Subject: Walking robots for the regional schools programme

Dear design office,

We buy teaching equipment for the region's technical schools, by open tender. From next year we need 1,000 small humanoid robots a year. Pupils aged 14 and over will program them to walk, follow lines, and pick up and sort light blocks by colour.

The robot needs 24 powered axes in all, two legs it really walks on, hands that grip, and a head that looks about. Each hand carries 50 g. We want 0.15 m/s on a flat floor and 30 minutes of walking per charge. It will fall often, and should get up by itself.

It is stored standing, arms down, in a trolley bay 480 mm high, 220 mm wide and 160 mm deep, whichever way the head was left. Pupils carry it, so 2.8 kg at most. It works indoors, dry, on tables and hard floors.

Our course software runs on the Raspberry Pi 5 (board 85 x 56 mm, M2.5 holes on 58 x 49 mm). Its memory card, network socket and two free USB sockets must be reachable without taking a cover off. The schools own chargers for 11.1 V lithium packs (12.6 V full).

One switch on the robot must cut all drives, and no fall may work it. A school technician must be able to change any drive with hand tools and no soldering, because the tender scores repair over five years.

Price counts, but so does lifetime: we expect a mid-priced product, neither a toy nor a research machine.

We understand that you assemble and test in house, with a small machine shop, and buy in mouldings, castings, turned and milled parts, printed parts, sheet work, extrusions, circuit boards, motors and harnesses from the usual suppliers.

Kind regards,
Equipment purchasing, regional schools authority

## Design

## What the body asks of its joints

The 24 axes go six to each leg, five to each arm and two to the head. I design for 2.45 kg. With 50 g in each hand, the weight is 2.55 x 9.81 = 25 N.

| Joint | Worst case | Needs, N·m | Drive moves / stalls at, N·m |
|---|---|---|---|
| Knee | one leg, 97 mm thigh level: 25 x 0.097 | 2.4 | 2.5 / 3.4 |
| Hip and ankle pitch | load at the toe, 76 mm ahead: 25 x 0.076 | 1.9 | 2.5 / 3.4 |
| Ankle roll | load on the sole's outer edge: 25 x 0.0515 | 1.3 | 2.5 / 3.4 |
| Hip roll | body's middle 28.5 mm from the hip: 25 x 0.0285 | 0.7 | 2.5 / 3.4 |
| Hip yaw | sole turning under load, about 25 x 0.5 x 0.045 | 0.6 | 2.5 / 3.4 |
| Shoulder pitch and roll | getting up, 6 N a hand at 235 mm | 1.4 | 2.5 / 3.4 |
| Elbow, arm twist | getting up on a bent arm, 6 N a hand at 144 mm | 0.9 | 0.9 / 1.2 |
| Head pan and tilt | head's own weight | under 0.1 | 0.9 / 1.2 |

Legs and shoulders therefore take the large servo. The small one would stall at the knee, and at the shoulder when getting up. It is enough from arm twist to hand, and in the head. The elbow has nothing in hand when getting up on a bent arm, so the arms should stay nearly straight.

## Where the drives go

| Choice | Alternative | Why it loses |
|---|---|---|
| A geared servo in each joint | All drives in the torso, with rods or belts | The cases fill 0.7 of the torso's 1.0 litre, and battery and computer must go there too |
| Roll and pitch axes crossing at hip and ankle | One servo below the other | Even laid flat, the second servo adds 25 mm a pair. With the head tipped up, that is 435 + 50 = 485 mm in a 480 mm bay |
| Folded sheet brackets | Moulded frames | 31 different brackets mean 31 moulds for 1,000 sets a year |
| Folded sheet brackets | Milling from solid | A thigh alone needs a 42 x 44 x 108 mm billet, 0.5 kg |

At each hip and ankle the pitch servo stands inside the leg channel. The roll servo stands 41 mm behind it, with its output facing forward. Most forks straddle a servo: one cheek on the driven horn, the other on a free-turning idler, with 39 mm between them. The idler takes side load off the output bearing. Hip yaw, shoulder pitch, arm twist and head pan hang on the horn alone.

The drives weigh 14 x 52 + 2 x 64 + 8 x 35 = 1,136 g, nearly half the robot. The brackets must therefore be thin, and serve as the skin too.

## Brackets for a thousand sets

| Pieces | Material | Process |
|---|---|---|
| 27 bracket designs: feet, thighs, shins, servo blocks, torso, most of the arms, head | aluminium 5052-H32, 1.5 mm | laser cut, folded (deck flat), tumbled, anodised |
| Hip and shoulder forks, knee and twist holders | aluminium 5052-H32, 2 mm | the same |
| Idler posts in the hip and ankle blocks | brass C360 | turned |
| Expansion board | FR4, four layers | board assembly |
| Servos, horns, idlers, computer, camera, battery, connectors, screws | as bought | bought |

5052-H32 folds at an inside radius of one thickness. Where the sheet runs on past the end of a bend, it gets a relief cut. An M2 thread tapped in 1.5 mm sheet has under four turns, which is weak for repeated repairs, so threads between brackets are self-clinching nuts, pressed in after anodising. At 3.4 N·m I estimate about 100 MPa in forks and thighs, half the yield. That is still to be tested.

## Standing on one narrow sole

The hips are 57 mm apart. Each sole runs 17.5 mm inboard and 51.5 mm outboard of its ankle, which leaves 22 mm between the feet. The body's middle is then 28.5 - 17.5 = 11 mm off either sole. Before a foot lifts, both legs roll 10°. In the walking crouch the hip is 174 mm above the ankle, so this moves the hips 174 x sin 10° = 30 mm. The feet stay behind, so the whole robot's centre of mass moves about 24 mm, to within 5 mm of the standing ankle. Wider soles inboard would shorten the sway but leave less room for turning the feet.

At 0.15 m/s with 60 mm steps, each step takes 0.4 s. The hip sweeps about 20° in that time, or 50°/s, against the servo's 330°/s.

## Hands

One jaw swings against two fixed fingers at the end of the forearm. Its thumb tip is 45 mm from the axis, so the moving torque gives 0.9 / 0.045 = 20 N for a block that weighs 0.5 N. The controller must hold the grip well below that.

## A torso round the computer

The 85 mm board, its sockets and its card take 89 mm of the 98.6 mm torso. It stands on the rear bulkhead, with the expansion board 20 mm behind it. The 3,500 mAh pack stands in front of the other bulkhead, behind the chest plate. The back cover bares the memory card on the left, and the network and USB sockets on the right.

The main switch sits behind a window in that cover. Its lever ends 1.8 mm below the face, so a flat floor can't reach it.

## Eighteen amps into a leg

Six stalled leg servos draw 6 x 3 = 18 A, but a servo plug carries 3 A. Chaining leads from servo to servo would overload the first plug. Each limb has one plug at the board instead. From it one lead runs to the first servo, and a trunk with soldered splices to the others. Only the elbow's plug also feeds the hand, 2.4 A together. Each leg has a slow 15 A fuse, each arm 10 A, and the pack 30 A. Power connectors are keyed. Leads are held on both sides of most joints, with a free loop between.

## Building and mending

The torso is built first, round the yaw, shoulder and pan servos. Then come legs, head, electronics, battery and chest, and last the arms, which would hide the covers' screws. Each lower leg is built aside and hung in the thigh by three screws.

The battery comes out behind the chest's four screws, once the arms are swung back. Every servo unplugs. The knee's plug is reached only with the lower leg off.

## Against the brief

| Target | Verdict |
|---|---|
| 24 powered axes | Met: 12 + 10 + 2 |
| 50 g in each hand | Met on torque: forearm and block, at most about 0.2 kg at 144 mm, need 0.3 of the elbow's 0.9 N·m; grip on the blocks to be tested |
| Follows lines, sorts blocks by colour | To be tested: whether the camera, tipped 45° down, tells line and colours, and the hands reach the blocks |
| 0.15 m/s | To be tested; the hip's sweep is slow enough, but sway and foot lift in the same 0.4 s have still to be worked out |
| Tables and hard floors | To be tested: the soles are anodised aluminium, and need rubber pads if they slip |
| 30 min walking | To be tested; at an estimated 4 A, 3.5 / 4 = 52 min |
| Falls often, gets up by itself | To be tested; at a guessed 6 N a hand the shoulders need 1.4 of 2.5 N·m, but a bent elbow all it has |
| Bay 480 x 220 x 160 mm | Not met yet: it fits with straight legs, 435 mm with the head tipped up (416 level), 196 wide, 137 deep, but whether it stays standing with the power off is to be tested. As it has no brakes, it needs a stand that fits into the bay with it before release. How this holds the robot within the 45 mm left in height, 24 in width and 23 in depth has still to be worked out |
| 2.8 kg | Met: 2.45 kg |
| Raspberry Pi 5; card, network, two free USB sockets | Met, with the arm swung aside |
| 11.1 V chargers | Not met yet: the voltage suits the three-cell pack, charged at 12.6 V, but the chargers' plug is still to be matched. The buyer has to name it before the charging socket and its place can be worked out |
| One switch, safe in falls | Not met yet: safe on a flat floor, but a narrow object could still enter the window. Before release the window needs a stiff flap that one finger can lift but a block only presses shut, tested in falls onto the pupils' blocks. Its hinge and spring have still to be worked out |
| Drives changed without soldering | Met, but a hip yaw drive means taking most of the torso apart; some drives need a new adhesive lead clip |
| Lifetime | Not shown: the buyer has to name the yearly hours, for an endurance run of servos and brackets |
| Mid price | Not costed; parts and labour must be priced before release |

Weak spots still open:
- There are no brakes, so the robot sags when switched off. Its joints must be checked for gaps that then trap fingers.
- Joint limits are in software, and some are coupled: with the legs side by side, the two hip yaws must follow each other. The controller must refuse pupils' commands beyond them.
- The knee has only 0.1 N·m in hand on one deeply bent leg. If it fails warm or on a low pack, the crouch must be made shallower.
- A hand that opens against an obstacle at stall, 1.2 N·m, would bend its servo holder to about yield, so the controller must limit the opening torque to half of that, 0.6 N·m. This limit isn't set yet.

The model still lacks the bay stand, the flap over the switch window and the charging socket.

design.py (build123d, millimetres) builds the pieces and their assembly, and ends with product, the parts list, where each made piece names the folder of its shop programs. Its other words: bodies: what moves as one, the first standing still; joins: how the copies of a body hold; joints: a tree, each at 0 in the pose drawn; flexible: thin and springy; stops: copies that meet at the end of a range; cables: drawn only; order: each copy with the way it comes from, and how far; show: about six seconds of the product at work; yearly: how many are made in a year; spec: the ratings, loads, sizes and flows of such a product; drives: what moves each axis; tools: tool points with their payload; balances: it walks, flies, swims or balances. Part 1 of 3:

FILE: design.py
"""A 24-axis teaching biped of folded aluminium sheet and serial bus servos.

x is the robot's left, y its back, z up. Each bracket is drawn about the axis of the joint that carries it.
"""

from collections import defaultdict
from math import cos, radians, sin, tan
from types import SimpleNamespace

from build123d import *


X, Y, Z = Vector(1, 0, 0), Vector(0, 1, 0), Vector(0, 0, 1)
BOTH = (-1, 1)

# Sheet
T, THICK = 1.5, 2.0  # the hip and shoulder forks and the knee and twist holders are of the thicker sheet
R = T
GAP, RELIEF = 0.4, 0.8  # between the edges of two brackets, and beside a bend
PLAY, LEAD_IN = 0.1, 0.5  # on each side of a servo in its channel, which the screws draw shut; chamfer of cases, horns and idlers
M2, M2_CLEAR, M2_FREE = 2.0, 2.2, 2.4  # close holes meet servos and horns, free ones a nut in another bracket
M25, M25_CLEAR, M25_FREE = 2.5, 2.7, 2.9
NUT_HOLE, NUT_D, NUT_H, NUT_SHANK = 3.6, 4.1, 1.65, 0.8  # miniature self-clinching nut M2
CLINCH_D, CLINCH_BODY, CLINCH_H, CLINCH_SHANK = 4.2, 6.3, 1.5, 0.9  # self-clinching nut and standoffs M2.5
STANDOFF, LONG_STANDOFF = 6, 10
GRIP = 0.04  # by which a knurl or a plug's ribs are drawn over their hole

# Horn face, the same on all three servos
HORN_R, HORN_T, HORN_PCD, HORN_EYE = 10, 4, 14, 8
HUB_R, HUB_END, RECESS_D, RECESS = 4.5, 5.7, 7.9, 2
SPLINE_TEETH, SPLINE_D, SPLINE_ROOT, SPLINE_PRESS = 25, 5.9, 5.4, 0.02  # 25T servo spline; the horn is a light press fit on it
# From a servo's middle to its horn face: half the gap of every fork. The idler floats on its stub, 0.3 inward at least and 0.2 outward,
# so that a fork of 38.8 to 39.2 slides on, and the idler's screws then draw it against its cheek.
FORK = 19.5
HORN_ROOM, HORN_EDGE = HORN_R + 0.4, 0.3
STUB_D, STUB_END, IDLER_BORE = 6, FORK - RECESS, 6.3
IDLER_SCREW, IDLER_PILOT = 1.7, 1.35
IDLER_SEAT = RECESS + 0.2
POST_D, POST_HEAD_D, POST_HEAD = 6.06, 8, 0.9  # pressed into a reamed 6 mm hole

# Servos: x from the axis toward the far end, y across, z along the output
MAIN_NEAR, MAIN_FAR, MAIN_W, MAIN_H = 10.1, 35.1, 12.35, 15
MAIN_ROWS, MAIN_HOLE_Y, MAIN_SEAM = (8.3, 32.75), 10.25, 6.75
MAIN_HOLES = [(x, s * MAIN_HOLE_Y) for x in MAIN_ROWS for s in BOTH]
PAD_FROM, PAD_TO, PAD_W, PAD_H, PAD_WINDOW = 11, 31, 6.5, 17.5, 33.5
YAW_FACE, YAW_BAND, YAW_SOCKET = 22, (-4.2, 8.5), 2
SMALL_NEAR, SMALL_FAR, SMALL_W, SMALL_EAR, SMALL_H = 10, 23, 10.5, 13.2, 11.5
SMALL_ROWS, SMALL_HOLE_Y, SMALL_BOSS = (6, 19), 11, 6
SMALL_HOLES = [(x, s * SMALL_HOLE_Y) for x in SMALL_ROWS for s in BOTH]
SMALL_CORNERS = [(-7, s * 7.5) for s in BOTH]
MAIN_BAY, SMALL_BAY = MAIN_H + PLAY, SMALL_H + PLAY
CASE_THREAD = 6
POST_L = STUB_END - MAIN_H + T
PLUG_W, PLUG_H, PLUG_L, PLUG_PROUD = 9.9, 3.9, 6, 1.9  # Molex 5264, three pins at 2.5, 3 A
SOCKET_Y, PAD_SOCKET = 4.8, 17  # two sockets in the far end; the main servo has a third in its rear pad

# Legs
HIP_X, ANKLE_Z = 28.5, 22.5
KNEE, KNEE_SLANT = (29.5, -92.5), 12.5  # knee axis in the thigh (y, z), and the slope of its servo
ANKLE = (-13, -88)  # ankle axis in the shin (y, z)
HIP_CLOCK, SHIN_CLOCK = 18, -9  # turn of the horn holes: they line up on a straight leg
THIGH_WEB, THIGH_TOP, THIGH_END = -12, -43, -95.7
KNEE_SCREWS = [(-11, -78), (11, -78), (0, -89)]
SHIN_WEB, SHIN_TOP, SHIN_END = -22, -8.5, -44.5
CHEEK = 11  # half the width of a fork's cheek
HIP_TOP = 25.5
ROLL_Y = 2 * FORK + THICK  # middle of a roll servo, behind the pitch axis
BLOCK_FROM = 5.5
TOE, HEEL, FOOT_IN, FOOT_OUT = -76, 59, -17.5, 51.5

# Torso, from the hip axes
DECK_Z, DECK_BACK, TORSO_W, FRAME_Y = 128.5, 61, 49.3, 14
YAW_Z = HIP_TOP + YAW_FACE
PELVIS_LOW, PELVIS_HIGH, PELVIS_W, PELVIS_TAB = YAW_Z - MAIN_H, YAW_Z + MAIN_H, 41.4, 14
PELVIS_BACK = MAIN_FAR + GAP
SHOULDER_Z, SHOULDER_SERVO_X, SHOULDER_REACH, SHOULDER_CHEEK = 113, 33.5, 22.5, 12
SHOULDER_X = SHOULDER_SERVO_X + FORK + SHOULDER_REACH
MOUNT_W, MOUNT_END, MOUNT_SCREW_X = 13.7, -37, 44
DECK_SCREW_Y, FRAME_SCREW_X = 9, 19.5
TONGUE_W, TONGUE_END = 15, -22
TILT_WAY, CAMERA_WAY, DECK_HOLE = (12, 37), (-28, 52.5), 9  # each passes the smaller plug of its lead
DECK_SLOT, DECK_SLOT_L, DECK_SLOT_W = (37, 30), 9, 5.5  # their edges are bare, and no lead runs through them
WEB_SCREWS = [(10, 88.5), (10, 97.5)]
PELVIS_SCREW_X, PELVIS_SCREW_UP, REAR_SCREW_Y = 8, 6.5, 20
CHEST_SCREWS, COVER_SCREWS = [(-22.5, 75), (-22.5, 123)], [(21.5, 73.5), (21.5, 122)]
CHEST_FRONT, CHEST_CREASES, CHEST_SLOPES, CHEST_LOW, SIDE_LOW = -45.7, (102.2, 83.6), (25.7, 7.4), 33, 70
PAN_Y = 1.5
PAN_Z = DECK_Z - T - SMALL_H
BATTERY_W, BATTERY_T, BATTERY_H, BATTERY_EDGE = 72, 18, 60, 3
FOAM, FOAM_L, LINER, LINER_Z = 3.2, 40, 1.6, 40
BATTERY_Y = -FRAME_Y - T - FOAM
STRAP_Z, STRAP_W, STRAP_T, STRAP_EYE = 76, 12, 0.8, 6
XT60_AT, XT60_W, XT60_T, XT60_L, XT60_NOSE, XT60_PITCH = (26, -32.5, 101), 15.6, 8.1, 16, 8, 7.2  # battery connector, on top of the pack
FUSE_HOLDER_X, FUSE_HOLDER_L, FUSE_SUNK = -12, 20, 5  # in line with that connector, and of its section
FUSE_W, FUSE_T, FUSE_L, BLADE_W, BLADE_T, BLADE_L, BLADE_PITCH = 10.9, 3.6, 8.8, 2.8, 0.8, 7.5, 8.1  # MINI blade fuse, ISO 8820-3
TIE_X, TIE_W, TIE_T = XT60_AT[0] - 5, 2.5, 1
LEG_TIE_X, LEG_TIE_Z, TRUNK_W, TRUNK = 24, 41, 6.4, 2.1  # each leg's flat trunk is tied to the back of the pelvis
WIRE_WAY, WIRE_WAY_Z, TRIM_T, TRIM_LIP = 5, (93, 101), 0.8, 1.4  # notch in the front frame for the supply wires, and its lining
PI_AT, PI_L, PI_W, PCB = (1.2, FRAME_Y + LONG_STANDOFF, 96), 85, 56, 1.6
PI_HOLES = [(u, v) for u in (-39, 19) for v in (-24.5, 24.5)]  # Raspberry Pi: M2.5 on 58 x 49
HEADER_AT, STACK = (-10, 24.5), 20  # 40 pins at 2.54
USB_AT, USB_END, USB_H, USB_LEVELS, SOC_AT, BOARD_CORNER = (1, 19), 45, 15.6, (PCB + 3.5, PCB + 12), (-9.5, -5), 3
HDMI_AT, HDMI_ROOM = (-16.7, -3.3), 13  # the pelvis is cut away under the second micro-HDMI socket
LAN_AT, LAN_W, LAN_H = -17.8, 16, 13.5  # the RJ45 socket
PORT_NOTCH, PORT_FROM, PORT_TO = (87, 107), 25, 42.5  # the memory card lies bare on the left, all USB sockets and the RJ45 on the right
USB_WINDOW, LAN_WINDOW = 16, 13  # they pass a USB plug's grip and an RJ45 plug
GROMMET, SUPPLY_GROMMET, GROMMET_LIP = (16, 12, 21), (18, 14, 23), 2  # hole, bore and rim: a servo plug passes the small bore, an XT60 the large hole
CLIP_L, CLIP_W, CLIP_H, CLIP_WALL = 6, 8.2, 3.8, 0.8
HIP_CLIP, SHIN_CLIP, ANKLE_CLIP, ANKLE_CLIP_LEAN = (30.5, -20), (-6, -32), (32, 25), 60  # (y, z) on the leg's inner side
BLOCK_CLIP, KNEE_CLIP, ARM_CLIP, HEAD_CLIP = (-10, 8), 20, -27, (5, 17)
COVER_CLIP, SHOULDER_CLIP = (52, 76), -13.5  # an arm's trunk is held on each side of the shoulder's pitch joint
DECK_CLIPS = {"tilt": (2, TILT_WAY[1]), "camera": (-36, CAMERA_WAY[1])}
PELVIS_GROMMET, ELBOW_GROMMET, FAN_SOCKET = (0, 1.5), (-5, 0), (24.5, 24)
IMU_Y, IMU_SCREW_X, DISPLAY_AT, DISPLAY_SCREW_X = 12, 11, (22, 113.5), 16

# Expansion board: u and v as on the computer
SWITCH_AT, SWITCH_WINDOW = (33.7, 17.5), (16, 11)  # main switch: its lever ends 1.8 under the back cover's face, so that no fall reaches it
SWITCH_L, SWITCH_W, SWITCH_H, SWITCH_PITCH, SWITCH_HOLE = 12.7, 6.9, 8, 4.7, 1.6
LEVER_L, LEVER_W, LEVER_H, SWITCH_TRAVEL = 4, 3, 4, 4
INLET_AT, INLET_AHEAD, INLET_BEHIND, INLET_HOLE = (7.3, -18), 16.35, 1.85, 2.7  # Amass XT60PW, facing down: between its two pins, and its length from there
LIMB_PORTS = {"left leg": ((-27.5, -19), (0, -1)), "left arm": ((-17.6, -8.5), (-1, 0)),  # Amass MR30: the middle pin, and the way that it faces
              "right arm": ((20, -8.5), (1, 0)), "right leg": ((30.5, -19), (0, -1))}
MR30_W, MR30_H, MR30_BODY, MR30_NOSE, MR30_PLUG, MR30_PITCH, MR30_HOLE = 11.5, 5.4, 8, 6.2, 13.2, 3.5, 1.9
SMALL_PORTS, PORT_H = {"head pan": (-10.5, -8.5), "head tilt": (19.7, 16), "inertial unit": (-10.2, -1.4), "display": (19.7, 5.7)}, 8.5  # JST ZE, 1.5 mm, 2 A
KEYS = [(28.2, 4.9), (37.2, 4.9)]  # their 13 mm stems end in a slot of the back cover

# Arms
UPPER_ARM, UPPER_W, ELBOW_RISE = 91, 15.5, 18
TWIST_Z = ELBOW_RISE + FORK - UPPER_ARM
FOREARM_TOP, FOREARM_END, FOREARM_X, FOREARM_W = -24, -118, 19, 19
JAW_AT, JAW_X, FINGER_BEND, THUMB_BEND = (-1, -89.5), -18.5, 23, 20
FOREARM_SCREW, HAND_SCREW = (-13, -30.5), (8, -103.7)
WRIST_TAB_SCREW = (10, 5.5)

# Head, from the tilt axis
TILT_Y, TILT_Z = -5.5, 163
NECK_BASE = PAN_Z + FORK - TILT_Z
HOOD_Z, HOOD_W, HOOD_FLAT, HOOD_SLOPE = 41, 24.5, 13.3, 38
HOOD_SCREW_X, HOOD_SCREW_Y, VISOR_SCREW_Y = 8, 3.7, -8
FACE_Y, FACE_W, LENS_Z, LENS_THREAD = -28.5, 13, 15, 12  # M12 x 0.5 lens mount
CAMERA_W, CAMERA_H, CAMERA_NOSE, CAMERA_PLATE = 30, 25, 14, -16.5
CAMERA_HOLES = [(s * 12, k * 9.5) for s in BOTH for k in BOTH]  # about the lens
CAMERA_Y = CAMERA_PLATE + T - STANDOFF  # the back of the camera's board
CAMERA_PLUG = (6.8, 3.2, 4)  # PicoBlade, four pins at 1.25

POSE = {
    "left": {"hip yaw": 2, "hip roll": 15, "hip pitch": 23, "knee": 39.5, "ankle pitch": 16.5, "ankle roll": 15,
             "shoulder pitch": -29, "shoulder roll": 31.5, "arm twist": -10.5, "elbow": 103.5, "hand": 30},
    "right": {"hip yaw": 2.5, "hip roll": 15, "hip pitch": 23, "knee": 39.5, "ankle pitch": 16.5, "ankle roll": 15,
              "shoulder pitch": -19.5, "shoulder roll": 36, "arm twist": -9, "elbow": 94, "hand": 22},
    "head": {"pan": -1.5, "tilt": 5.5},
}


# ---------------------------------------------------------------- sheet features

def at_x(x):
    """Sketch plane (y, z) of a wall from x to x + T."""
    return Plane.YZ.offset(x)


def at_y(y, t=T):
    """Sketch plane (x, z) of a wall from y to y + t."""
    return Plane.XZ.offset(-y - t)


def at_z(z):
    """Sketch plane (x, y) of a wall from z to z + T."""
    return Plane.XY.offset(z)


def left_and_right(x, t=T):
    """The two walls whose inner faces lie at -x and x."""
    return at_x(-x - t), at_x(x)


def front_and_back(y, t=T):
    """The two walls whose inner faces lie at -y and y."""
    return at_y(-y - t, t), at_y(y, t)


def outline(points, mode=Mode.ADD):
    """Draws a polygon of corners (u, v) or (u, v, radius) in the open sketch."""
    corners, ends, edges = [Vector(p[0], p[1]) for p in points], [], []
    for k, (point, here) in enumerate(zip(points, corners)):
        back, on = (corners[k - 1] - here).normalized(), (corners[(k + 1) % len(corners)] - here).normalized()
        radius, half = point[2] if len(point) > 2 else 0, radians(back.get_angle(on)) / 2
        ends.append((here + back * radius / tan(half), here + on * radius / tan(half)))
        if radius:
            edges.append(Edge.make_three_point_arc(ends[-1][0], here + (back + on).normalized() * radius * (1 / sin(half) - 1), ends[-1][1]))
    edges += [Edge.make_line(a[1], b[0]) for a, b in zip(ends, ends[1:] + ends[:1]) if (a[1] - b[0]).length > 1e-6]
    add(Face(Wire(edges)), mode=mode)


def mirrored(points):
    """The whole outline from its half at positive u."""
    return [*points, *[(-p[0], *p[1:]) for p in reversed(points) if p[0]]]


def patch(u0, u1, v0, v1, mode=Mode.ADD, radius=0):
    outline([(u0, v0, radius), (u1, v0, radius), (u1, v1, radius), (u0, v1, radius)], mode)


def disc(radius, centre=(0, 0)):
    with Locations(centre):
        Circle(radius)


def holes(d, *centres):
    with Locations(*centres):
        Circle(d / 2, mode=Mode.SUBTRACT)


def slot(a, b, width):
    """A round-ended slot between the centres a and b."""
    SlotCenterPoint(((a[0] + b[0]) / 2, (a[1] + b[1]) / 2), b, width, mode=Mode.SUBTRACT)


def horn_circle(turn=0):
    return [(HORN_PCD / 2 * cos(radians(turn + a)), HORN_PCD / 2 * sin(radians(turn + a))) for a in (0, 90, 180, 270)]


def horn_holes(centre=(0, 0), turn=0):
    """The eye and four screw holes that meet a horn or an idler."""
    with Locations(centre):
        holes(HORN_EYE, (0, 0))
        holes(M2_CLEAR, *horn_circle(turn))


def servo_seat(centre, turn, window=PAD_WINDOW):
    """Room for a main servo's horn and raised pad, and its four case screws; turn points to its far end."""
    with Locations(Location(centre, turn)):
        holes(2 * HORN_ROOM, (0, 0))
        patch(0, window, -PAD_W - 0.5, PAD_W + 0.5, Mode.SUBTRACT, 0.8)
        holes(M2_CLEAR, *MAIN_HOLES)


def nut_ear(flat, v, reach, way):
    """Corners at v where a bend stops short, and the web goes on in the direction `way` as an ear that gives a nut its edge."""
    return [(flat, v - way * RELIEF), (flat - RELIEF, v - way * RELIEF), (flat - RELIEF, v), (reach, v)][::way]


def fold(at, run, rise, length, angle=90, t=T):
    """Adds a bend. It starts at the point `at` of the inner face, where the wall ends in the direction `run`, and turns toward `rise`.
    Gives the sketch plane of the wall that follows: u along the bend, v onward from its end."""
    at, along = Vector(at), run.cross(rise)
    section = Face(Wire.make_polygon([at + along * (s * length / 2) - rise * h for s, h in ((-1, 0), (1, 0), (1, t), (-1, t))]))
    hinge = Axis(at + rise * t, along)
    add(Solid.revolve(section, angle, hinge))
    c, s = cos(radians(angle)), sin(radians(angle))
    return Plane(at + run * t * s + rise * t * (1 - c), x_dir=-along, z_dir=run * s - rise * c)


def fold_on(plane, v, length, angle):
    """A further bend the same way round, v along a wall that fold() gave."""
    return fold(plane.from_local_coords((0, v, 0)), plane.y_dir, -plane.z_dir, length, angle)


# ---------------------------------------------------------------- legs

def make_left_foot():
    """The left foot: a rimmed sole, with the two ankle lugs folded up out of it."""
    top, lugs = T - ANKLE_Z, {-1: FORK, 1: ROLL_Y - FORK - T}
    root, window, high = top + R, 55, -16
    front, back, inner, outer = TOE + T + R, HEEL - T - R, FOOT_IN + T + R, FOOT_OUT - T - R
    rim_from, rim_to, end_from, end_to = -67, 51, -9, 42
    with BuildPart() as foot:
        with BuildSketch(at_z(-ANKLE_Z)):
            outline([(end_from, front), (end_to, front), (outer, rim_from), (outer, rim_to), (end_to, back), (end_from, back), (inner, rim_to), (inner, rim_from)])
            for s, reach in ((-1, window), (1, window - 1.5)):
                gap, lug = CHEEK + RELIEF, lugs[s] - R
                outline(mirrored([(CHEEK, s * lug), (CHEEK, s * (lug - RELIEF)), (gap, s * (lug - RELIEF)), (gap, s * reach, gap - 0.2)]), Mode.SUBTRACT)
        extrude(amount=T)
        for s in BOTH:
            fold((0, s * (lugs[s] - R), top), s * Y, Z, 2 * CHEEK)
            with BuildSketch(front_and_back(lugs[s])[s > 0]):
                patch(-CHEEK, CHEEK, root, 0)
                disc(CHEEK)
                horn_holes()
            extrude(amount=T)
        for s, y, wall in ((-1, front, TOE), (1, back, HEEL - T)):
            fold(((end_from + end_to) / 2, y, top), s * Y, Z, end_to - end_from)
            with BuildSketch(at_y(wall)):
                outline([(end_from, root), (end_to, root), (end_to, root + 0.5), (end_to - 5, high, 2), (end_from + 3, high, 2), (end_from, root + 0.5)])
            extrude(amount=T)
        for s, x in ((-1, inner), (1, outer)):
            fold((x, (rim_from + rim_to) / 2, top), s * X, Z, rim_to - rim_from)
        with BuildSketch(at_x(FOOT_IN)):
            outline([(rim_from, root), (rim_to, root), (rim_to, high, 1.5), (12, high), (8, -18.5), (-16, -18.5), (-20, high), (rim_from, high, 1.5)])
        extrude(amount=T)
        with BuildSketch(at_x(FOOT_OUT - T)):
            outline([(rim_from, root), (rim_to, root), (rim_to, root + 1), (17, -9, 3), (8, -9, 2), (3, -11), (-20, -11), (-25, -9, 2), (-34, -9, 3), (rim_from, root + 1)])
            slot((-30, -15.2), (15, -15.2), 2.6)
        extrude(amount=T)
    return foot.part


def make_right_foot():
    with BuildPart() as foot:
        add(make_left_foot())
        mirror(about=Plane.YZ, mode=Mode.REPLACE)
    return foot.part


def make_shin():
    flat, root, end = FORK - R, SHIN_WEB + T + R, 10.5
    with BuildPart() as shin:
        with BuildSketch(at_y(SHIN_WEB)):
            patch(-flat, flat, SHIN_END, SHIN_TOP)
            for z in (-18.7, -33.4):
                slot((-8.8, z), (8.8, z), 7)
        extrude(amount=T)
        for s in BOTH:
            fold((s * flat, SHIN_WEB + T, (SHIN_TOP + SHIN_END) / 2), s * X, Y, SHIN_TOP - SHIN_END)
        with BuildSketch(*left_and_right(FORK)):
            outline([(root, SHIN_TOP + 2.5, 2), (root, SHIN_END - 8, 20), (ANKLE[0] - end + 0.1, ANKLE[1] + 1), ANKLE, (ANKLE[0] + 5.5, ANKLE[1] - 8.8), (12, -79, 5),
                     (12.5, -57, 4), (8, -49.5, 6), (7.3, -37, 30), (CHEEK - 0.1, -1), (0, 0), (-7.2, 8.2)])
            disc(CHEEK)
            disc(end, ANKLE)
            horn_holes(turn=SHIN_CLOCK)
            horn_holes(ANKLE, SHIN_CLOCK)
            slot((0.5, -22.5), (2.3, -60), 4.4)
            holes(3, (-9.7, -25), (-9.2, -39.3))
            holes(4.5, (0.5, -82.7))
        extrude(amount=T)
    return shin.part


def knee_point(along, across):
    """A point (y, z) of the thigh, from the knee servo's own x and y."""
    c, s = cos(radians(KNEE_SLANT)), sin(radians(KNEE_SLANT))
    return KNEE[0] - along * c + across * s, KNEE[1] + along * s + across * c


def make_thigh():
    flat, root, lip = FORK - R, THIGH_WEB + T + R, 15.5
    upper, lower = knee_point(MAIN_ROWS[1], MAIN_HOLE_Y), knee_point(MAIN_ROWS[1], -MAIN_HOLE_Y)
    with BuildPart() as thigh:
        with BuildSketch(at_y(THIGH_WEB)):
            patch(-flat, flat, THIGH_END, THIGH_TOP)
            for z in (-53.4, -66.3):
                slot((-7.8, z), (7.8, z), 7)
            holes(M25_FREE, *KNEE_SCREWS)
        extrude(amount=T)
        for s in BOTH:
            fold((s * flat, THIGH_WEB + T, (THIGH_TOP + THIGH_END) / 2), s * X, Y, THIGH_TOP - THIGH_END)
        with BuildSketch(*left_and_right(FORK)):
            outline([(root, THIGH_TOP + 1.5, 1), (-7, -38, 3), (-10, 0, 1.5), (8, 6, 2), (14.5, 1.5, 3), (24.5, -23.5), (22.8, -26), (31.8, -46.5, 8), (26.5, -71.5, 6),
                     (14, -79), (9, -86, 8), (5, -99.5, 1), (root, THIGH_END - 1)])
            holes(HORN_EYE, (0, 0))
            holes(M2_CLEAR, *[p for k, p in enumerate(horn_circle(HIP_CLOCK)) if k != 1])
            slot((24.5, -47.5), (19.3, -68.5), 4)
            holes(3, (-1.5, -50), (13, -53.3))
            holes(4.4, upper)  # the driver reaches the knee servo's far screws through these
            slot(lower, (lower[0], lower[1] - 5), 4.4)
        extrude(amount=T)
        with BuildSketch(fold((0, THIGH_WEB + T, THIGH_END), -Z, Y, 2 * lip, 90 - KNEE_SLANT)):
            outline(mirrored([(lip, 0), (lip, 8), (lip - 3, 14, 1.5)]))
        extrude(amount=T)
    return thigh.part


def make_knee_holder():
    """Holds the knee servo inside the thigh. Two feet high above the screws take the knee's moment into the thigh's web"""
    web, end, feet, (x, z) = THIGH_WEB + T, -95, (-62.5, -57.3), KNEE_SCREWS[1]
    flat, root, edge = MAIN_BAY - THICK, web + 2 * THICK, 1.5 * M25
    with BuildPart() as holder:
        with BuildSketch(at_y(web, THICK)):
            outline(mirrored([(flat, end), *nut_ear(flat, z - edge, x + edge, 1), (x + edge, z + 5, 2)]))
            holes(CLINCH_D, *KNEE_SCREWS)
            patch(-PLUG_W / 2 - 1, PLUG_W / 2 + 1, -84, feet[0], Mode.SUBTRACT, 1.5)  # the knee's plug goes in through here
            for s in BOTH:
                patch(s * (flat - 6), s * flat, *feet)
        extrude(amount=THICK)
        for s in BOTH:
            for low, high in ((end, z - edge - RELIEF), feet):
                fold((s * flat, web + THICK, (low + high) / 2), s * X, Y, high - low, t=THICK)
        with BuildSketch(*left_and_right(MAIN_BAY, THICK)):
            outline([(root, feet[1]), (-2.5, feet[1], 1.5), (*knee_point(29.5, 13.5), 4), (*knee_point(BLOCK_FROM, 13), 1), (*knee_point(BLOCK_FROM, -13.3), 1),
                     (root, knee_point(34.4, -12.6)[1], 1)])
            servo_seat(KNEE, 180 - KNEE_SLANT, PAD_TO + GAP)
        extrude(amount=THICK)
    return holder.part


def make_block_front():
    """Front of a hip or ankle block, with the seat of the post for the roll idler; z points to the servos' far ends."""
    flat, root = MAIN_BAY - R, T + R - MAIN_H
    with BuildPart() as front:
        with BuildSketch(at_y(-MAIN_H)):
            patch(-flat, flat, BLOCK_FROM, MAIN_FAR)
            disc(HORN_R - 0.5)
            holes(STUB_D, (0, 0))
        extrude(amount=T)
        for s in BOTH:
            fold((s * flat, T - MAIN_H, (BLOCK_FROM + MAIN_FAR) / 2), s * X, Y, MAIN_FAR - BLOCK_FROM)
        with BuildSketch(*left_and_right(MAIN_BAY)):
            outline([(root, BLOCK_FROM), (-9.5, BLOCK_FROM), (-7, 8.2), (-7, MAIN_FAR, 1), (root, MAIN_FAR)])
            holes(M2_CLEAR, *[(-MAIN_HOLE_Y, z) for z in MAIN_ROWS])
        extrude(amount=T)
    return front.part


def make_block_back():
    """Ties a roll servo to the pitch servo in front of it."""
    web, top = ROLL_Y - MAIN_H - T, MAIN_FAR
    flat = MAIN_BAY - R
    with BuildPart() as back:
        with BuildSketch(at_y(web)):
            patch(-flat, flat, BLOCK_FROM, top)
            servo_seat((0, 0), 90, PAD_TO + GAP)
        extrude(amount=T)
        for s in BOTH:
            fold((s * flat, web, (BLOCK_FROM + top) / 2), s * X, -Y, top - BLOCK_FROM)
        with BuildSketch(*left_and_right(MAIN_BAY)):
            outline([(web - R, BLOCK_FROM), (web - R, top), (7, top, 1), (7, 8.2), (9.5, BLOCK_FROM)])
            holes(M2_CLEAR, *[(MAIN_HOLE_Y, z) for z in MAIN_ROWS])
        extrude(amount=T)
    return back.part


def make_hip_fork():
    under, flat, lip = HIP_TOP - THICK, FORK - THICK, 16.5
    with BuildPart() as fork:
        with BuildSketch(at_z(under)):
            patch(-CHEEK, CHEEK, -flat, flat)
            horn_holes(turn=45)
        extrude(amount=THICK)
        for s in BOTH:
            fold((0, s * flat, under), s * Y, -Z, 2 * CHEEK, t=THICK)
            with BuildSketch(front_and_back(FORK, THICK)[s > 0]):
                patch(-CHEEK, CHEEK, 0, under - THICK)
                disc(CHEEK)
                horn_holes()
                holes(2.1, (-6.8, 18.2), (6.8, 18.2))
            extrude(amount=THICK)
            with BuildSketch(fold((s * CHEEK, 0, under), s * X, -Z, 2 * lip, t=THICK)):
                outline(mirrored([(lip, 0), (lip - 5, 2.2, 2)]))
            extrude(amount=THICK)
    return fork.part


# ---------------------------------------------------------------- torso

def yaw_holes():
    return [(s * HIP_X + across, along) for s in BOTH for along, across in MAIN_HOLES]


def pelvis_tab(z):
    """The flange by which a pelvis plate, its top at z, meets the front frame."""
    fold((0, T + R - FRAME_Y, z), -Y, Z, 2 * PELVIS_TAB)
    with BuildSketch(at_y(-FRAME_Y)) as tab:
        outline(mirrored([(PELVIS_TAB, z + R), (PELVIS_TAB, z + PELVIS_SCREW_UP + 3.5, 2)]))
        holes(NUT_HOLE, *[(s * PELVIS_SCREW_X, z + PELVIS_SCREW_UP) for s in BOTH])
    extrude(tab.sketch, amount=T)


def make_pelvis_top():
    front, back, hdmi = T + R - FRAME_Y, MAIN_FAR + 2, PI_AT[0] - HDMI_AT[1]
    with BuildPart() as plate:
        with BuildSketch(at_z(PELVIS_HIGH)):
            outline(mirrored([(PELVIS_W, front + 1, 2), (PELVIS_W, back)]))
            patch(-PELVIS_TAB, PELVIS_TAB, front, 0)
            patch(hdmi - HDMI_ROOM / 2, hdmi + HDMI_ROOM / 2, PI_AT[1] - 1, back + 2, Mode.SUBTRACT, 1.5)
            holes(M2_CLEAR, *yaw_holes())
            holes(NUT_HOLE, *[(s * PELVIS_SCREW_X, REAR_SCREW_Y) for s in BOTH])
            holes(SUPPLY_GROMMET[0], PELVIS_GROMMET)
        extrude(amount=T)
        pelvis_tab(PELVIS_HIGH + T)
        for s in BOTH:
            for lip_from, lip_to in ((-5, 22), (27, back)):
                with BuildSketch(fold((s * PELVIS_W, (lip_from + lip_to) / 2, PELVIS_HIGH), s * X, -Z, lip_to - lip_from)):
                    outline(mirrored([((lip_to - lip_from) / 2, 0), ((lip_to - lip_from) / 2, 3.3, 2.5)]))
                extrude(amount=T)
    return plate.part


def make_pelvis_bottom():
    """Two T-shaped tongues on its rear flange take the ties of the legs' trunks"""
    front, back, neck = T + R - FRAME_Y, PELVIS_BACK, TRUNK_W / 2
    with BuildPart() as plate:
        with BuildSketch(at_z(PELVIS_LOW - T)):
            outline(mirrored([(PELVIS_TAB, front), (PELVIS_TAB, -2), (HIP_X - 11, BLOCK_FROM), (PELVIS_W, BLOCK_FROM, 1.5), (PELVIS_W, back)]))
            holes(2 * HORN_ROOM, (-HIP_X, 0), (HIP_X, 0))
            holes(CLINCH_D, *[(s * IMU_SCREW_X, IMU_Y) for s in BOTH])
            holes(M2_CLEAR, *yaw_holes())
        extrude(amount=T)
        pelvis_tab(PELVIS_LOW)
        with BuildSketch(fold((0, back, PELVIS_LOW), Y, Z, 2 * PELVIS_W)):
            outline(mirrored([(PELVIS_W, 0), (PELVIS_W, 5, 3)]))
            with Locations(*[(s * LEG_TIE_X, LEG_TIE_Z - PELVIS_LOW - R) for s in BOTH]):
                outline(mirrored([(neck, -3), (neck, 2), (neck + 1.5, 2, 0.5), (neck + 1.5, 4.5, 1)]))
        extrude(amount=T)
    return plate.part


def frame_flanges(s, screws, reach, notch):
    """A torso frame's two deck flanges, and its side flanges for the chest (s = -1) or the back cover (s = 1)."""
    side, top, root = TORSO_W - 2 * T, DECK_Z - 2 * T, s * (FRAME_Y + T + R)
    ends = [SIDE_LOW, *notch, top - R]
    for k in BOTH:
        with BuildSketch(fold((k * FRAME_SCREW_X, s * FRAME_Y, top - R), Z, -s * Y, 10)) as flange:
            outline(mirrored([(5, 0), (5, 7, 2)]))
            holes(NUT_HOLE, (0, FRAME_Y - R - DECK_SCREW_Y))
        extrude(flange.sketch, amount=T)
        for low, high in zip(ends[::2], ends[1::2]):
            fold((k * (side - R), s * (FRAME_Y + T), (low + high) / 2), k * X, s * Y, high - low)
    with BuildSketch(*left_and_right(side)) as flanges:
        outline([(root, SIDE_LOW), (reach, SIDE_LOW, 2), (reach, top + T - GAP, 2), (root + s, top + T - GAP, 1), (root, top - R)])
        if notch:
            patch(0, 2 * reach, *notch, Mode.SUBTRACT)
        holes(NUT_HOLE, *screws)
    extrude(flanges.sketch, amount=T)


def frame_screws(*heights):
    return [(s * x, z) for s in BOTH for x, z in (*WEB_SCREWS, *[(PELVIS_SCREW_X, z) for z in heights])]


def make_front_frame():
    """The torso's front bulkhead, with the battery shelf and a tongue each for the supply socket and the fuse holder."""
    side, top, shelf, waist = TORSO_W - 2 * T - R, DECK_Z - 2 * T - R, PELVIS_LOW + T, 37.5
    (low, high), tongue, root = WIRE_WAY_Z, 4, XT60_AT[2] + XT60_T / 2 + T + R
    reach = -FRAME_Y - T - R - XT60_AT[1] + XT60_W / 2
    with BuildPart() as frame:
        with BuildSketch(at_y(-FRAME_Y - T)):
            outline(mirrored([(waist, shelf + R), (waist + 5, SIDE_LOW - 4), (side, SIDE_LOW), (side, top),
                              (SMALL_EAR + 0.5, top), (SMALL_EAR + 0.5, high, 1), (WIRE_WAY, high), (WIRE_WAY, low, 2)]))
            holes(M2_FREE, *frame_screws(PELVIS_LOW + PELVIS_SCREW_UP, PELVIS_HIGH + T + PELVIS_SCREW_UP))
            with Locations((-TIE_X, root), (TIE_X, root)):
                outline(mirrored([(tongue, 0), (tongue, RELIEF), (tongue + RELIEF, RELIEF), (tongue + RELIEF, -reach - 3 * T, 2)]), Mode.SUBTRACT)
            for s in BOTH:
                patch(s * 30, s * 35, 40, 65, Mode.SUBTRACT, 1.5)
                for x in ((BATTERY_W + STRAP_T) / 2, (BATTERY_W + STRAP_T) / 2 - STRAP_EYE):
                    slot((s * x, STRAP_Z - STRAP_W / 2), (s * x, STRAP_Z + STRAP_W / 2), 2.5)
        extrude(amount=T)
        frame_flanges(-1, CHEST_SCREWS, -26.5, [])
        with BuildSketch(fold((0, -FRAME_Y - T, shelf + R), -Z, -Y, 2 * waist)):
            outline(mirrored([(waist, 0), (waist - 1, 20, 4)]))
        extrude(amount=T)
        for s in BOTH:
            with BuildSketch(fold((s * TIE_X, -FRAME_Y - T, root), -Z, -Y, 2 * tongue)):
                outline(mirrored([(tongue, 0), (tongue, reach, 1)]))
                patch(-TIE_W / 2 - 0.5, TIE_W / 2 + 0.5, reach - XT60_W - 2, reach - XT60_W, Mode.SUBTRACT)
            extrude(amount=T)
    return frame.part


def pi_posts():
    return [(PI_AT[0] - u, PI_AT[2] + v) for u, v in PI_HOLES]


def make_board_carrier():
    """The torso's rear bulkhead, which carries the computer"""
    side, top, foot = TORSO_W - 2 * T - R, DECK_Z - 2 * T - R, PELVIS_HIGH + 2 * T
    with BuildPart() as frame:
        with BuildSketch(at_y(FRAME_Y)):
            outline(mirrored([(PELVIS_TAB, foot + R), (22, foot + R, 1), (22, 74, 3), (35, 74, 3), (35, foot + R, 1), (side, foot + R, 1),
                              (side, top), (side - 2, top + 2, 1), (31, top + 2, 1), (29, top)]))
            holes(M2_FREE, *frame_screws())
            holes(CLINCH_D, *pi_posts())
        extrude(amount=T)
        frame_flanges(1, COVER_SCREWS, PORT_FROM, PORT_NOTCH)
        with BuildSketch(fold((0, FRAME_Y + T, foot + R), -Z, Y, 2 * PELVIS_TAB)):
            outline(mirrored([(PELVIS_TAB, 0), (PELVIS_TAB, 6, 1)]))
            holes(M2_FREE, *[(s * PELVIS_SCREW_X, REAR_SCREW_Y - FRAME_Y - T - R) for s in BOTH])
        extrude(amount=T)
    return frame.part


def make_shoulder_mount():
    """On the shoulder servo's outer face; two tabs reach under the deck. Drawn about the servo's middle."""
    under, tab = DECK_Z - 2 * T - SHOULDER_Z, 5.8
    with BuildPart() as mount:
        with BuildSketch(at_x(MAIN_H)):
            outline(mirrored([(MOUNT_W, MOUNT_END, 1.5), (MOUNT_W, under - R), (tab, under - R), (tab, 0)]))
            servo_seat((0, 0), -90)
        extrude(amount=T)
        for s in BOTH:
            fold((MAIN_H, s * (MOUNT_W + tab) / 2, under - R), Z, -X, MOUNT_W - tab)
            with BuildSketch(at_z(under)):
                outline([(MAIN_H - R, s * tab), (MAIN_H - R, s * MOUNT_W), (7, s * MOUNT_W, 2), (7, s * tab, 2)])
                holes(NUT_HOLE, (MOUNT_SCREW_X - SHOULDER_SERVO_X, s * DECK_SCREW_Y))
            extrude(amount=T)
    return mount.part


def make_shoulder_web():
    """On the shoulder servo's inner face, between the two bulkheads"""
    low, high, flat = -29, -12, FRAME_Y - T - R
    with BuildPart() as web:
        with BuildSketch(at_x(-MAIN_H - T)):
            outline(mirrored([(MOUNT_W, MOUNT_END, 1.5), (MOUNT_W, low - 1), (flat - RELIEF, low - 1), (flat - RELIEF, low), (flat, low), (flat, high),
                              (flat - RELIEF, high), (flat - RELIEF, high + 1), (MOUNT_W, high + 1), (MOUNT_W, -BLOCK_FROM, 1)]))
            servo_seat((0, 0), -90)
        extrude(amount=T)
        for s in BOTH:
            fold((-MAIN_H - T, s * flat, (low + high) / 2), s * Y, -X, high - low)
        with BuildSketch(*front_and_back(FRAME_Y - T)):
            outline([(-MAIN_H - T - R, low), (-MAIN_H - T - R, high), (-27, high, 2), (-27, low, 2)])
            holes(NUT_HOLE, *[(x - SHOULDER_SERVO_X, z - SHOULDER_Z) for x, z in WEB_SCREWS])
        extrude(amount=T)
    return web.part


def deck_screws():
    return [(s * x, k * DECK_SCREW_Y) for s in BOTH for k in BOTH for x in (FRAME_SCREW_X, MOUNT_SCREW_X)]


def make_deck():
    with BuildPart() as deck:
        with BuildSketch(at_z(DECK_Z - T)):
            outline(mirrored([(TONGUE_W, TONGUE_END, 2), (TONGUE_W, -FRAME_Y), (TORSO_W, -FRAME_Y, 0.8), (TORSO_W, DECK_BACK, 1)]))
            holes(M2_FREE, *deck_screws())
            holes(M2_CLEAR, *[(across, PAN_Y - along) for along, across in SMALL_HOLES])
            patch(-8.3, 8.3, -17, 9, Mode.SUBTRACT, 1.5)
            holes(DECK_HOLE, TILT_WAY, CAMERA_WAY)
            holes(4, (-13, 50), (13, 50))
            for s in BOTH:
                slot(*[(s * DECK_SLOT[0] + k * DECK_SLOT_L / 2, DECK_SLOT[1]) for k in BOTH], DECK_SLOT_W)
        extrude(amount=T)
    return deck.part


def make_chest():
    (high, low), (upper, lower) = CHEST_CREASES, CHEST_SLOPES
    flat, wide, face = TORSO_W - T - R, TORSO_W - 0.5, CHEST_FRONT + T
    start, end = high - (R + T) * tan(radians(upper / 2)), low + (R + T) * tan(radians(lower / 2))
    rise = (DECK_Z - T - R - start) / cos(radians(upper))
    drop = (end - CHEST_LOW) / cos(radians(lower))
    with BuildPart() as chest:
        with BuildSketch(at_y(CHEST_FRONT)):
            patch(-flat, flat, end, start)
        extrude(amount=T)
        facet = fold((0, face, start), Z, Y, 2 * flat, upper)
        with BuildSketch(facet):
            outline(mirrored([(flat, 0), (flat, 0.8), (wide, 3), (wide, rise)]))
            for s in BOTH:
                for x in (28.9, 36.9):
                    slot((s * x, 5), (s * (x + 4.7), 16.8), 2.8)
        extrude(amount=T)
        lid = fold_on(facet, rise, 2 * wide, 90 - upper)
        with BuildSketch(lid):
            edge, notch = -FRAME_Y - GAP - lid.origin.Y, TONGUE_END - GAP - lid.origin.Y
            outline(mirrored([(wide, 0), (wide, edge, 0.8), (TONGUE_W + GAP, edge, 0.8), (TONGUE_W + GAP, notch, 2)]))
        extrude(amount=T)
        with BuildSketch(fold((0, face, end), -Z, Y, 2 * flat, lower)):
            outline(mirrored([(flat, 0), (flat, 0.8), (wide, 3), (wide, 13, 1.5), (41.3, 19, 3), (36.7, drop, 5)]))
        extrude(amount=T)
        for s in BOTH:
            fold((s * flat, face, (start + end) / 2), s * X, Y, start - end)
        with BuildSketch(*left_and_right(TORSO_W - T)):
            outline([(face + R, end), (face + R, 104.3), (-32, DECK_Z - T - GAP, 1), (-FRAME_Y - 1.5, DECK_Z - T - GAP, 1),
                     (-FRAME_Y - 1.5, SIDE_LOW, 2), (-41.9, SIDE_LOW, 1)])
            holes(M2_FREE, *CHEST_SCREWS)
        extrude(amount=T)
    return chest.part

def make_back_cover():
    flat, top, face, (x, z) = TORSO_W - T - R, DECK_Z - T - GAP, DECK_BACK - T, DISPLAY_AT
    lan, used, free = (PI_AT[2] + v for v in (LAN_AT, *USB_AT))
    with BuildPart() as cover:
        with BuildSketch(at_y(face)):
            outline(mirrored([(41, 55, 2), (42.5, 65), (flat, SIDE_LOW - 1), (flat, top)]))
            for low, columns in ((72, (-4, -3, -2, 1, 2, 3, 4)), (89, range(-2, 5))):  # vents, none of them over the battery inlet
                for column in columns:
                    slot((column * 8, low), (column * 8, low + 11), 3.5)
            patch(x - 12, x + 12, z - 5.5, z + 5.5, Mode.SUBTRACT, 0.5)  # voltage display, main switch and keys
            holes(CLINCH_D, *[(x + s * DISPLAY_SCREW_X, z) for s in BOTH])
            with Locations((PI_AT[0] - SWITCH_AT[0], PI_AT[2] + SWITCH_AT[1])):
                RectangleRounded(*SWITCH_WINDOW, 2, mode=Mode.SUBTRACT)
            slot(*[(PI_AT[0] - u, PI_AT[2] + v) for u, v in KEYS], 10)
        extrude(amount=T)
        for s, wall in zip(BOTH, left_and_right(TORSO_W - T)):
            fold((s * flat, face, (SIDE_LOW + top) / 2), s * X, -Y, top - SIDE_LOW)
            with BuildSketch(wall):
                outline([(face - R, SIDE_LOW), (face - R, top), (FRAME_Y + 2.5, top, 1), (FRAME_Y + 2.5, SIDE_LOW, 1)])
                holes(M2_FREE, *COVER_SCREWS)
                if s > 0:
                    patch(0, PORT_TO, *PORT_NOTCH, Mode.SUBTRACT, 1.5)
                else:  # the middle window is open to the front, so that the cover slides off past the plugs that stay in
                    patch(PORT_FROM, PORT_FROM + LAN_H + 1.5, lan - LAN_WINDOW / 2, lan + LAN_WINDOW / 2, Mode.SUBTRACT, 1)
                    patch(0, PORT_TO, used - USB_WINDOW / 2, used + USB_WINDOW / 2, Mode.SUBTRACT, 1)
                    patch(PORT_FROM, PORT_TO, free - USB_WINDOW / 2, free + USB_WINDOW / 2, Mode.SUBTRACT, 1)
            extrude(amount=T)
    return cover.part


# ---------------------------------------------------------------- arms

def make_shoulder_fork():
    """About the roll axis; its base lies on the pitch horn at -x."""
    base, flat, half = THICK - SHOULDER_REACH, FORK - THICK, SHOULDER_CHEEK
    with BuildPart() as fork:
        with BuildSketch(at_x(-SHOULDER_REACH)):
            patch(-flat, flat, -half, half)
            horn_holes()
        extrude(amount=THICK)
        for s in BOTH:
            fold((base, s * flat, 0), s * Y, X, 2 * half, t=THICK)
        with BuildSketch(*front_and_back(FORK, THICK)):
            patch(base + THICK, 0, -half, half)
            disc(half)
            horn_holes()
        extrude(amount=THICK)
    return fork.part


def make_upper_arm():
    """A channel from the roll servo to the twist servo. Its cheeks turn in at the twist servo's underside, and are screwed to it there"""
    flat, root, top, end = UPPER_W - T - R, R - MAIN_H, -BLOCK_FROM, -57.5
    seat, front, back, edge = TWIST_Z - SMALL_BAY, -10, 27, SMALL_BOSS + 1.5
    with BuildPart() as arm:
        with BuildSketch(at_y(-MAIN_H - T)):
            outline(mirrored([(7, end + 2.5), (9.5, end), (flat, end), (flat, top)]))
            servo_seat((0, 0), -90)
            slot((-7, -44.3), (7, -44.3), 6)
        extrude(amount=T)
        for s in BOTH:
            fold((s * flat, -MAIN_H, (top + end) / 2), s * X, Y, top - end)
        with BuildSketch(*left_and_right(UPPER_W - T)):
            outline([(root, top), (8, top, 4), (17, -17.5, 1), (17, -44, 3), (back, -58, 3), (back, seat + R), (front, seat + R), (root, end - 1.5)])
            slot((-5, -38.3), (5, -38.3), 8.5)
        extrude(amount=T)
        for s in BOTH:
            fold((s * (UPPER_W - T), (front + back) / 2, seat + R), -Z, -s * X, back - front)
            with BuildSketch(at_z(seat - T)):
                outline([(s * flat, front), (s * flat, back), (s * edge, back, 2), (s * edge, front, 2)])
                holes(M2_CLEAR, *[(s * SMALL_HOLE_Y, y) for y in SMALL_ROWS])
            extrude(amount=T)
    return arm.part


def twist_screws():
    return [(across, along) for along, across in (*SMALL_HOLES[:2], *SMALL_CORNERS)]


def make_twist_holder():
    """On the roll servo's back. With the twist servo under its shelf, it closes the upper arm's channel to a box"""
    wide, shelf = UPPER_W - T - GAP, TWIST_Z + SMALL_H
    root = shelf + 2 * THICK
    with BuildPart() as holder:
        with BuildSketch(at_y(MAIN_H, THICK)):
            patch(-wide, wide, root, -BLOCK_FROM)
            servo_seat((0, 0), -90, PAD_TO + GAP)
        extrude(amount=THICK)
        fold((0, MAIN_H, root), -Z, -Y, 2 * wide, t=THICK)
        with BuildSketch(at_z(shelf)):
            outline(mirrored([(wide, -SMALL_NEAR - 1, 3), (wide, MAIN_H - THICK)]))
            holes(2 * (SMALL_BOSS + GAP), (0, 0))
            holes(M2_CLEAR, *twist_screws())
        extrude(amount=THICK)
    return holder.part


def make_elbow_bracket():
    """About the elbow axis; its web lies on the twist horn."""
    under, flat, edge, notch = ELBOW_RISE - T, SMALL_BAY - R, SMALL_HOLE_Y - 3, sum(SMALL_ROWS) / 2
    with BuildPart() as bracket:
        with BuildSketch(at_z(under)):
            patch(-flat, flat, -HORN_R, SMALL_FAR)
            horn_holes(turn=45)
        extrude(amount=T)
        for s in BOTH:
            fold((s * flat, (SMALL_FAR - HORN_R) / 2, under), s * X, -Z, SMALL_FAR + HORN_R)
        with BuildSketch(*left_and_right(SMALL_BAY)):
            outline([(-HORN_R, under - R), (-HORN_R, edge, 1.5), (notch - 4, edge, 1.5), (notch, edge + 4.5, 1.2), (notch + 4, edge, 1.5),
                     (SMALL_FAR, edge, 1.5), (SMALL_FAR, under - R)])
            holes(M2_CLEAR, *[(y, SMALL_HOLE_Y) for y in SMALL_ROWS])
        extrude(amount=T)
    return bracket.part


def make_elbow_fork():
    """About the elbow axis; two tabs under its web take the forearm's flanges."""
    web, flat, wide, end = FOREARM_TOP + T, FORK - R, 18, 10.5
    tab, (x, z) = FOREARM_W - 2 * T - R, FOREARM_SCREW
    with BuildPart() as fork:
        with BuildSketch(at_z(FOREARM_TOP)):
            patch(-flat, flat, -wide, wide)
            for s in BOTH:
                outline([(x - 4, s * (wide + 1)), (x - 4, s * (tab - RELIEF)), (x - 3, s * (tab - RELIEF)), (x - 3, s * tab), (x + 3, s * tab),
                         (x + 3, s * (tab - RELIEF)), (x + 4, s * (tab - RELIEF)), (x + 4, s * (wide + 1))], Mode.SUBTRACT)
            holes(M2_FREE, *[(WRIST_TAB_SCREW[0], s * WRIST_TAB_SCREW[1]) for s in BOTH])
            holes(GROMMET[0], ELBOW_GROMMET)
        extrude(amount=T)
        for s in BOTH:
            fold((s * flat, 0, web), s * X, Z, 2 * wide)
            with BuildSketch(fold((x, s * tab, FOREARM_TOP), s * Y, -Z, 6)):
                outline(mirrored([(3, 0), (3, FOREARM_TOP - R - z + 3, 2)]))
                holes(NUT_HOLE, (0, FOREARM_TOP - R - z))
            extrude(amount=T)
        with BuildSketch(*left_and_right(FORK)):
            outline(mirrored([(wide, web + R), (wide, web + R + 1), (9.8, 3.4)]))
            disc(end)
            horn_holes()
        extrude(amount=T)
    return fork.part


def make_forearm():
    """A channel that ends in the two fixed fingers."""
    face, flat, top = FOREARM_X - T, FOREARM_W - T - R, FOREARM_TOP - GAP
    root, tab, tab_z, stop, stop_z = face - R, 9, FOREARM_TOP - T - R, 6, -60.5
    with BuildPart() as arm:
        with BuildSketch(at_x(face)):
            outline(mirrored([(flat, FOREARM_END - 1), (flat, top), (tab + 1.5, top), (tab + 1.2, tab_z - RELIEF), (tab, tab_z - RELIEF), (tab, tab_z)]))
            outline(mirrored([(stop, stop_z), (stop, stop_z + RELIEF), (stop + 1, stop_z + RELIEF), (stop + 1, stop_z - 7.5, 1), (0, stop_z - 13.5, 1)]), Mode.SUBTRACT)
            holes(M2_FREE, *[(s * HAND_SCREW[0], HAND_SCREW[1]) for s in BOTH])
            holes(4, *[(y, -112) for y in (-8, 0, 8)])
        extrude(amount=T)
        for s in BOTH:
            fold((face, s * flat, (top + FOREARM_END) / 2), s * Y, -X, top - FOREARM_END)
        with BuildSketch(*front_and_back(FOREARM_W - T)):
            outline([(root, top), (-18, top, 2), (-17, -34, 5), (-8.5, -71, 5), (-5, -76.5, 3), (7.5, -76.5), (7.5, -113.5, 3), (12, FOREARM_END), (root, FOREARM_END)])
            holes(27, JAW_AT)
            holes(M2_FREE, FOREARM_SCREW)
            slot((-0.6, -54), (9.4, -54), 7)
        extrude(amount=T)
        with BuildSketch(fold((face, 0, tab_z), Z, -X, 2 * tab)):  # lies on the elbow fork
            outline(mirrored([(tab, 0), (tab, 10, 2)]))
            holes(NUT_HOLE, *[(s * WRIST_TAB_SCREW[1], root - WRIST_TAB_SCREW[0]) for s in BOTH])
        extrude(amount=T)
        with BuildSketch(fold((face, 0, stop_z), -Z, -X, 2 * stop)):  # stop for the hand holder
            outline(mirrored([(stop, 0), (stop, 3.8), (0, 9, 1)]))
        extrude(amount=T)
        with BuildSketch(fold((face, 0, FOREARM_END - 1), -Z, -X, 2 * flat, FINGER_BEND)):
            outline(mirrored([(flat, 0), (FOREARM_W, 1.5, 1), (FOREARM_W, 26, 5), (7.5, 26, 5), (7.5, 6, 2.5)]))
        extrude(amount=T)
    return arm.part


def make_hand_holder():
    """Holds the hand servo inside the forearm"""
    face, flat, top, end = FOREARM_X - 2 * T, SMALL_BAY - R, -63.5 - GAP, -107.5
    x, z = JAW_AT[0] + SMALL_HOLE_Y, JAW_AT[1]
    with BuildPart() as holder:
        with BuildSketch(at_x(face)):
            outline(mirrored([(flat + 1.5, end, 2), (flat + 1.5, z - 10), (flat, z - 8), (flat, top)]))
            holes(NUT_HOLE, *[(s * HAND_SCREW[0], HAND_SCREW[1]) for s in BOTH])
        extrude(amount=T)
        for s in BOTH:
            fold((face, s * flat, (top + z) / 2), s * Y, -X, top - z)
        with BuildSketch(*front_and_back(SMALL_BAY)):
            outline([(face - R, z), (face - R, top), (x - 3, top, 1.5), (x - 3, z, 1.5)])
            holes(M2_CLEAR, *[(x, z + row) for row in SMALL_ROWS])
        extrude(amount=T)
    return holder.part


def make_jaw():
    face, flat, top, end = JAW_X + T, FORK - R, -10, -29
    with BuildPart() as jaw:
        with BuildSketch(at_x(JAW_X)):
            patch(-flat, flat, end, top)
            holes(4, *[(y, -19) for y in (-8, 0, 8)])
        extrude(amount=T)
        for s in BOTH:
            fold((face, s * flat, (top + end) / 2), s * Y, X, top - end)
        with BuildSketch(*front_and_back(FORK)):
            outline([(face + R, end), (face + R, top + 1), (-13, -3, 2), (0, 0), (-3, -8.5), (-9, -12, 4), (-10.5, -25, 2)])
            disc(HORN_R - 0.2)
            horn_holes()
        extrude(amount=T)
        with BuildSketch(fold((face, 0, end), -Z, X, 13, THUMB_BEND)):
            outline(mirrored([(6.5, 0), (6.5, 15, 3)]))
        extrude(amount=T)
    return jaw.part


# ---------------------------------------------------------------- head

def make_neck_fork():
    """About the tilt axis; the pan axis stands behind it."""
    base, flat, front, back, end = NECK_BASE + T, FORK - R, -10.5, 17.5, 10.5
    with BuildPart() as fork:
        with BuildSketch(at_z(NECK_BASE)):
            outline(mirrored([(flat, back), (flat, front), (flat - 3, front, 1), (flat - 4.5, front + 4.5, 1.5)]))
            horn_holes((0, -TILT_Y))
        extrude(amount=T)
        for s in BOTH:
            fold((s * flat, (front + back) / 2, base), s * X, Z, back - front)
        with BuildSketch(*left_and_right(FORK)):
            outline([(front, base + R), (back, base + R), (back, -16.5, 3), (end - 1, -9, 2), (end - 1, 0), (front, 0)])
            disc(end)
            horn_holes()
        extrude(amount=T)
    return fork.part


def make_head_frame():
    """Stands on the tilt servo and carries the hood, whose roof also rests on two feet ahead of the screws"""
    under, flat, front, wide = HOOD_Z - 2 * T, SMALL_BAY - R, -4.4, 14
    ear = (HOOD_SCREW_Y - 3, HOOD_SCREW_Y + 3)
    with BuildPart() as frame:
        with BuildSketch(at_z(under)):
            outline(mirrored([(HOOD_SCREW_X + 3.2, ear[0], 1.5), *nut_ear(flat, ear[1], HOOD_SCREW_X + 3.2, -1), (flat, wide)]))
            for s in BOTH:
                patch(s * (flat - 5), s * flat, front, ear[0] - RELIEF)
            holes(NUT_HOLE, *[(s * HOOD_SCREW_X, HOOD_SCREW_Y) for s in BOTH])
        extrude(amount=T)
        for s in BOTH:
            for low, high in ((front, ear[0] - RELIEF), (ear[1] + RELIEF, wide)):
                fold((s * flat, (low + high) / 2, under), s * X, -Z, high - low)
        with BuildSketch(*left_and_right(SMALL_BAY)):
            outline([(front, under - R), (wide, under - R), (wide, 2.5, 1.5), (-wide, 2.5, 1.5), (-wide, 23, 2), (front, under - 5)])
            holes(2 * SMALL_BOSS + 3, (0, 0))
            holes(M2_CLEAR, *[(across, along) for along, across in SMALL_HOLES])
        extrude(amount=T)
    return frame.part


def make_hood():
    front, peak, back, a = -16, 26, 21.5, radians(HOOD_SLOPE)
    slope = (HOOD_W - T - R - HOOD_FLAT) / cos(a)
    with BuildPart() as hood:
        with BuildSketch(at_z(HOOD_Z - T)):
            patch(-HOOD_FLAT, HOOD_FLAT, front, peak)
            holes(M2_FREE, *[(s * HOOD_SCREW_X, y) for s in BOTH for y in (HOOD_SCREW_Y, VISOR_SCREW_Y)])
        extrude(amount=T)
        for s in BOTH:
            roof = fold((s * HOOD_FLAT, (front + peak) / 2, HOOD_Z - T), s * X, -Z, peak - front, HOOD_SLOPE)
            roof = roof.shift_origin(roof.origin - Y * (front + peak) / 2)
            u = roof.x_dir.Y
            with BuildSketch(roof):
                outline([(u * front, 0), (u * peak, 0), (u * (peak - 0.5), 3), (u * back, slope - 1), (u * back, slope), (u * front, slope)])
            extrude(amount=T)
            root = fold(roof.from_local_coords((u * (front + back) / 2, slope, 0)), roof.y_dir, -roof.z_dir, back - front, 90 - HOOD_SLOPE).origin.Z
        with BuildSketch(*left_and_right(HOOD_W - T)):
            outline([(back, root), (back, 15, 3), (11.5, 7.5, 2), (7, 10.8, 3), (-2, 10.8, 6), (-9.5, 3, 3),
                     (-12, 0.8, 2), (-20, 1.5, 3), (-20, 23, 2), (front, 27, 2), (front, root)])
        extrude(amount=T)
    return hood.part


def make_visor():
    flat, front, back, slope = HOOD_FLAT + 0.7, -45.5, -1.5, 10.5
    with BuildPart() as visor:
        with BuildSketch(at_z(HOOD_Z)):
            outline(mirrored([(flat, back), (flat, front), (8, front), (5, front - 1.5)]))
            holes(M2_FREE, *[(s * HOOD_SCREW_X, VISOR_SCREW_Y) for s in BOTH])
            outline(mirrored([(2.8, front + 6.5, 0.4), (0, front + 2.3, 0.4)]), Mode.SUBTRACT)
        extrude(amount=T)
        for s in BOTH:
            wing = fold((s * flat, (front + back) / 2, HOOD_Z), s * X, -Z, back - front, HOOD_SLOPE)
            u, half = wing.x_dir.Y, (back - front) / 2
            with BuildSketch(wing):
                outline([(-u * half, 0), (u * half, 0), (u * (half - 6), slope, 1), (u * (9 - half), slope, 2.5)])
            extrude(amount=T)
    return visor.part


def make_face_plate():
    """The camera's lens holder passes through it; a slit runs from that hole up under the hood."""
    inner, low, high, lean, slit = FACE_Y + T, -4.5, 29, 55, 0.8
    slope = (HOOD_Z - 2 * T - R - high) / cos(radians(lean))
    with BuildPart() as face:
        with BuildSketch(at_y(FACE_Y)):
            patch(-FACE_W, FACE_W, low, high)
            holes(CAMERA_NOSE + 2 * GAP, (0, LENS_Z))
            patch(-slit / 2, slit / 2, LENS_Z, high, Mode.SUBTRACT)
        extrude(amount=T)
        for s in BOTH:
            arm, x = FACE_W - slit / 2, s * (FACE_W + slit / 2) / 2
            brow = fold((x, inner, high), Z, Y, arm, lean)
            with BuildSketch(brow):
                patch(-arm / 2, arm / 2, 0, slope)
            extrude(amount=T)
            tab = fold_on(brow, slope, arm, 90 - lean)
            with BuildSketch(tab):
                outline(mirrored([(arm / 2, 0), (arm / 2, VISOR_SCREW_Y + 3.2 - tab.origin.Y, 1.5)]))
                holes(M2_FREE, ((s * HOOD_SCREW_X - x) * tab.x_dir.X, VISOR_SCREW_Y - tab.origin.Y))
            extrude(amount=T)
            wing = fold((s * FACE_W, inner, 15.5), s * X, Y, 23, lean)
            u = wing.x_dir.Z
            with BuildSketch(wing):
                outline([(-u * 11.5, 0), (u * 11.5, 0), (u * 9.5, 6.5, 1.5), (-u * 5, 6.5, 1.5)])
            extrude(amount=T)
        with BuildSketch(fold((0, inner, low), -Z, Y, 2 * FACE_W, 70)):
            outline(mirrored([(FACE_W, 0), (FACE_W - 0.5, 8, 1.5)]))
        extrude(amount=T)
    return face.part


def make_camera_bracket():
    """Hangs behind the face plate by the visor's screws."""
    under, wide, tab = HOOD_Z - 3 * T, 17, (4.5, 11.5)
    with BuildPart() as bracket:
        with BuildSketch(at_y(CAMERA_PLATE)):
            outline(mirrored([(11, 0.5, 1), (11, -3.5, 2), (wide, -3.5, 3), (wide, 29.5, 2), (tab[1], 31), (tab[1], under - R), (tab[0], under - R), (tab[0], 28, 2)]))
            holes(CLINCH_D, *[(x, LENS_Z + z) for x, z in CAMERA_HOLES])
        extrude(amount=T)
        for s in BOTH:
            fold((s * sum(tab) / 2, CAMERA_PLATE + T, under - R), Z, Y, tab[1] - tab[0])
            with BuildSketch(at_z(under)):
                outline([(s * tab[0], CAMERA_PLATE + T + R), (s * tab[1], CAMERA_PLATE + T + R), (s * tab[1], VISOR_SCREW_Y + 3.2, 1.5), (s * tab[0], VISOR_SCREW_Y + 3.2, 1.5)])
                holes(NUT_HOLE, (s * HOOD_SCREW_X, VISOR_SCREW_Y))
            extrude(amount=T)
    return bracket.part
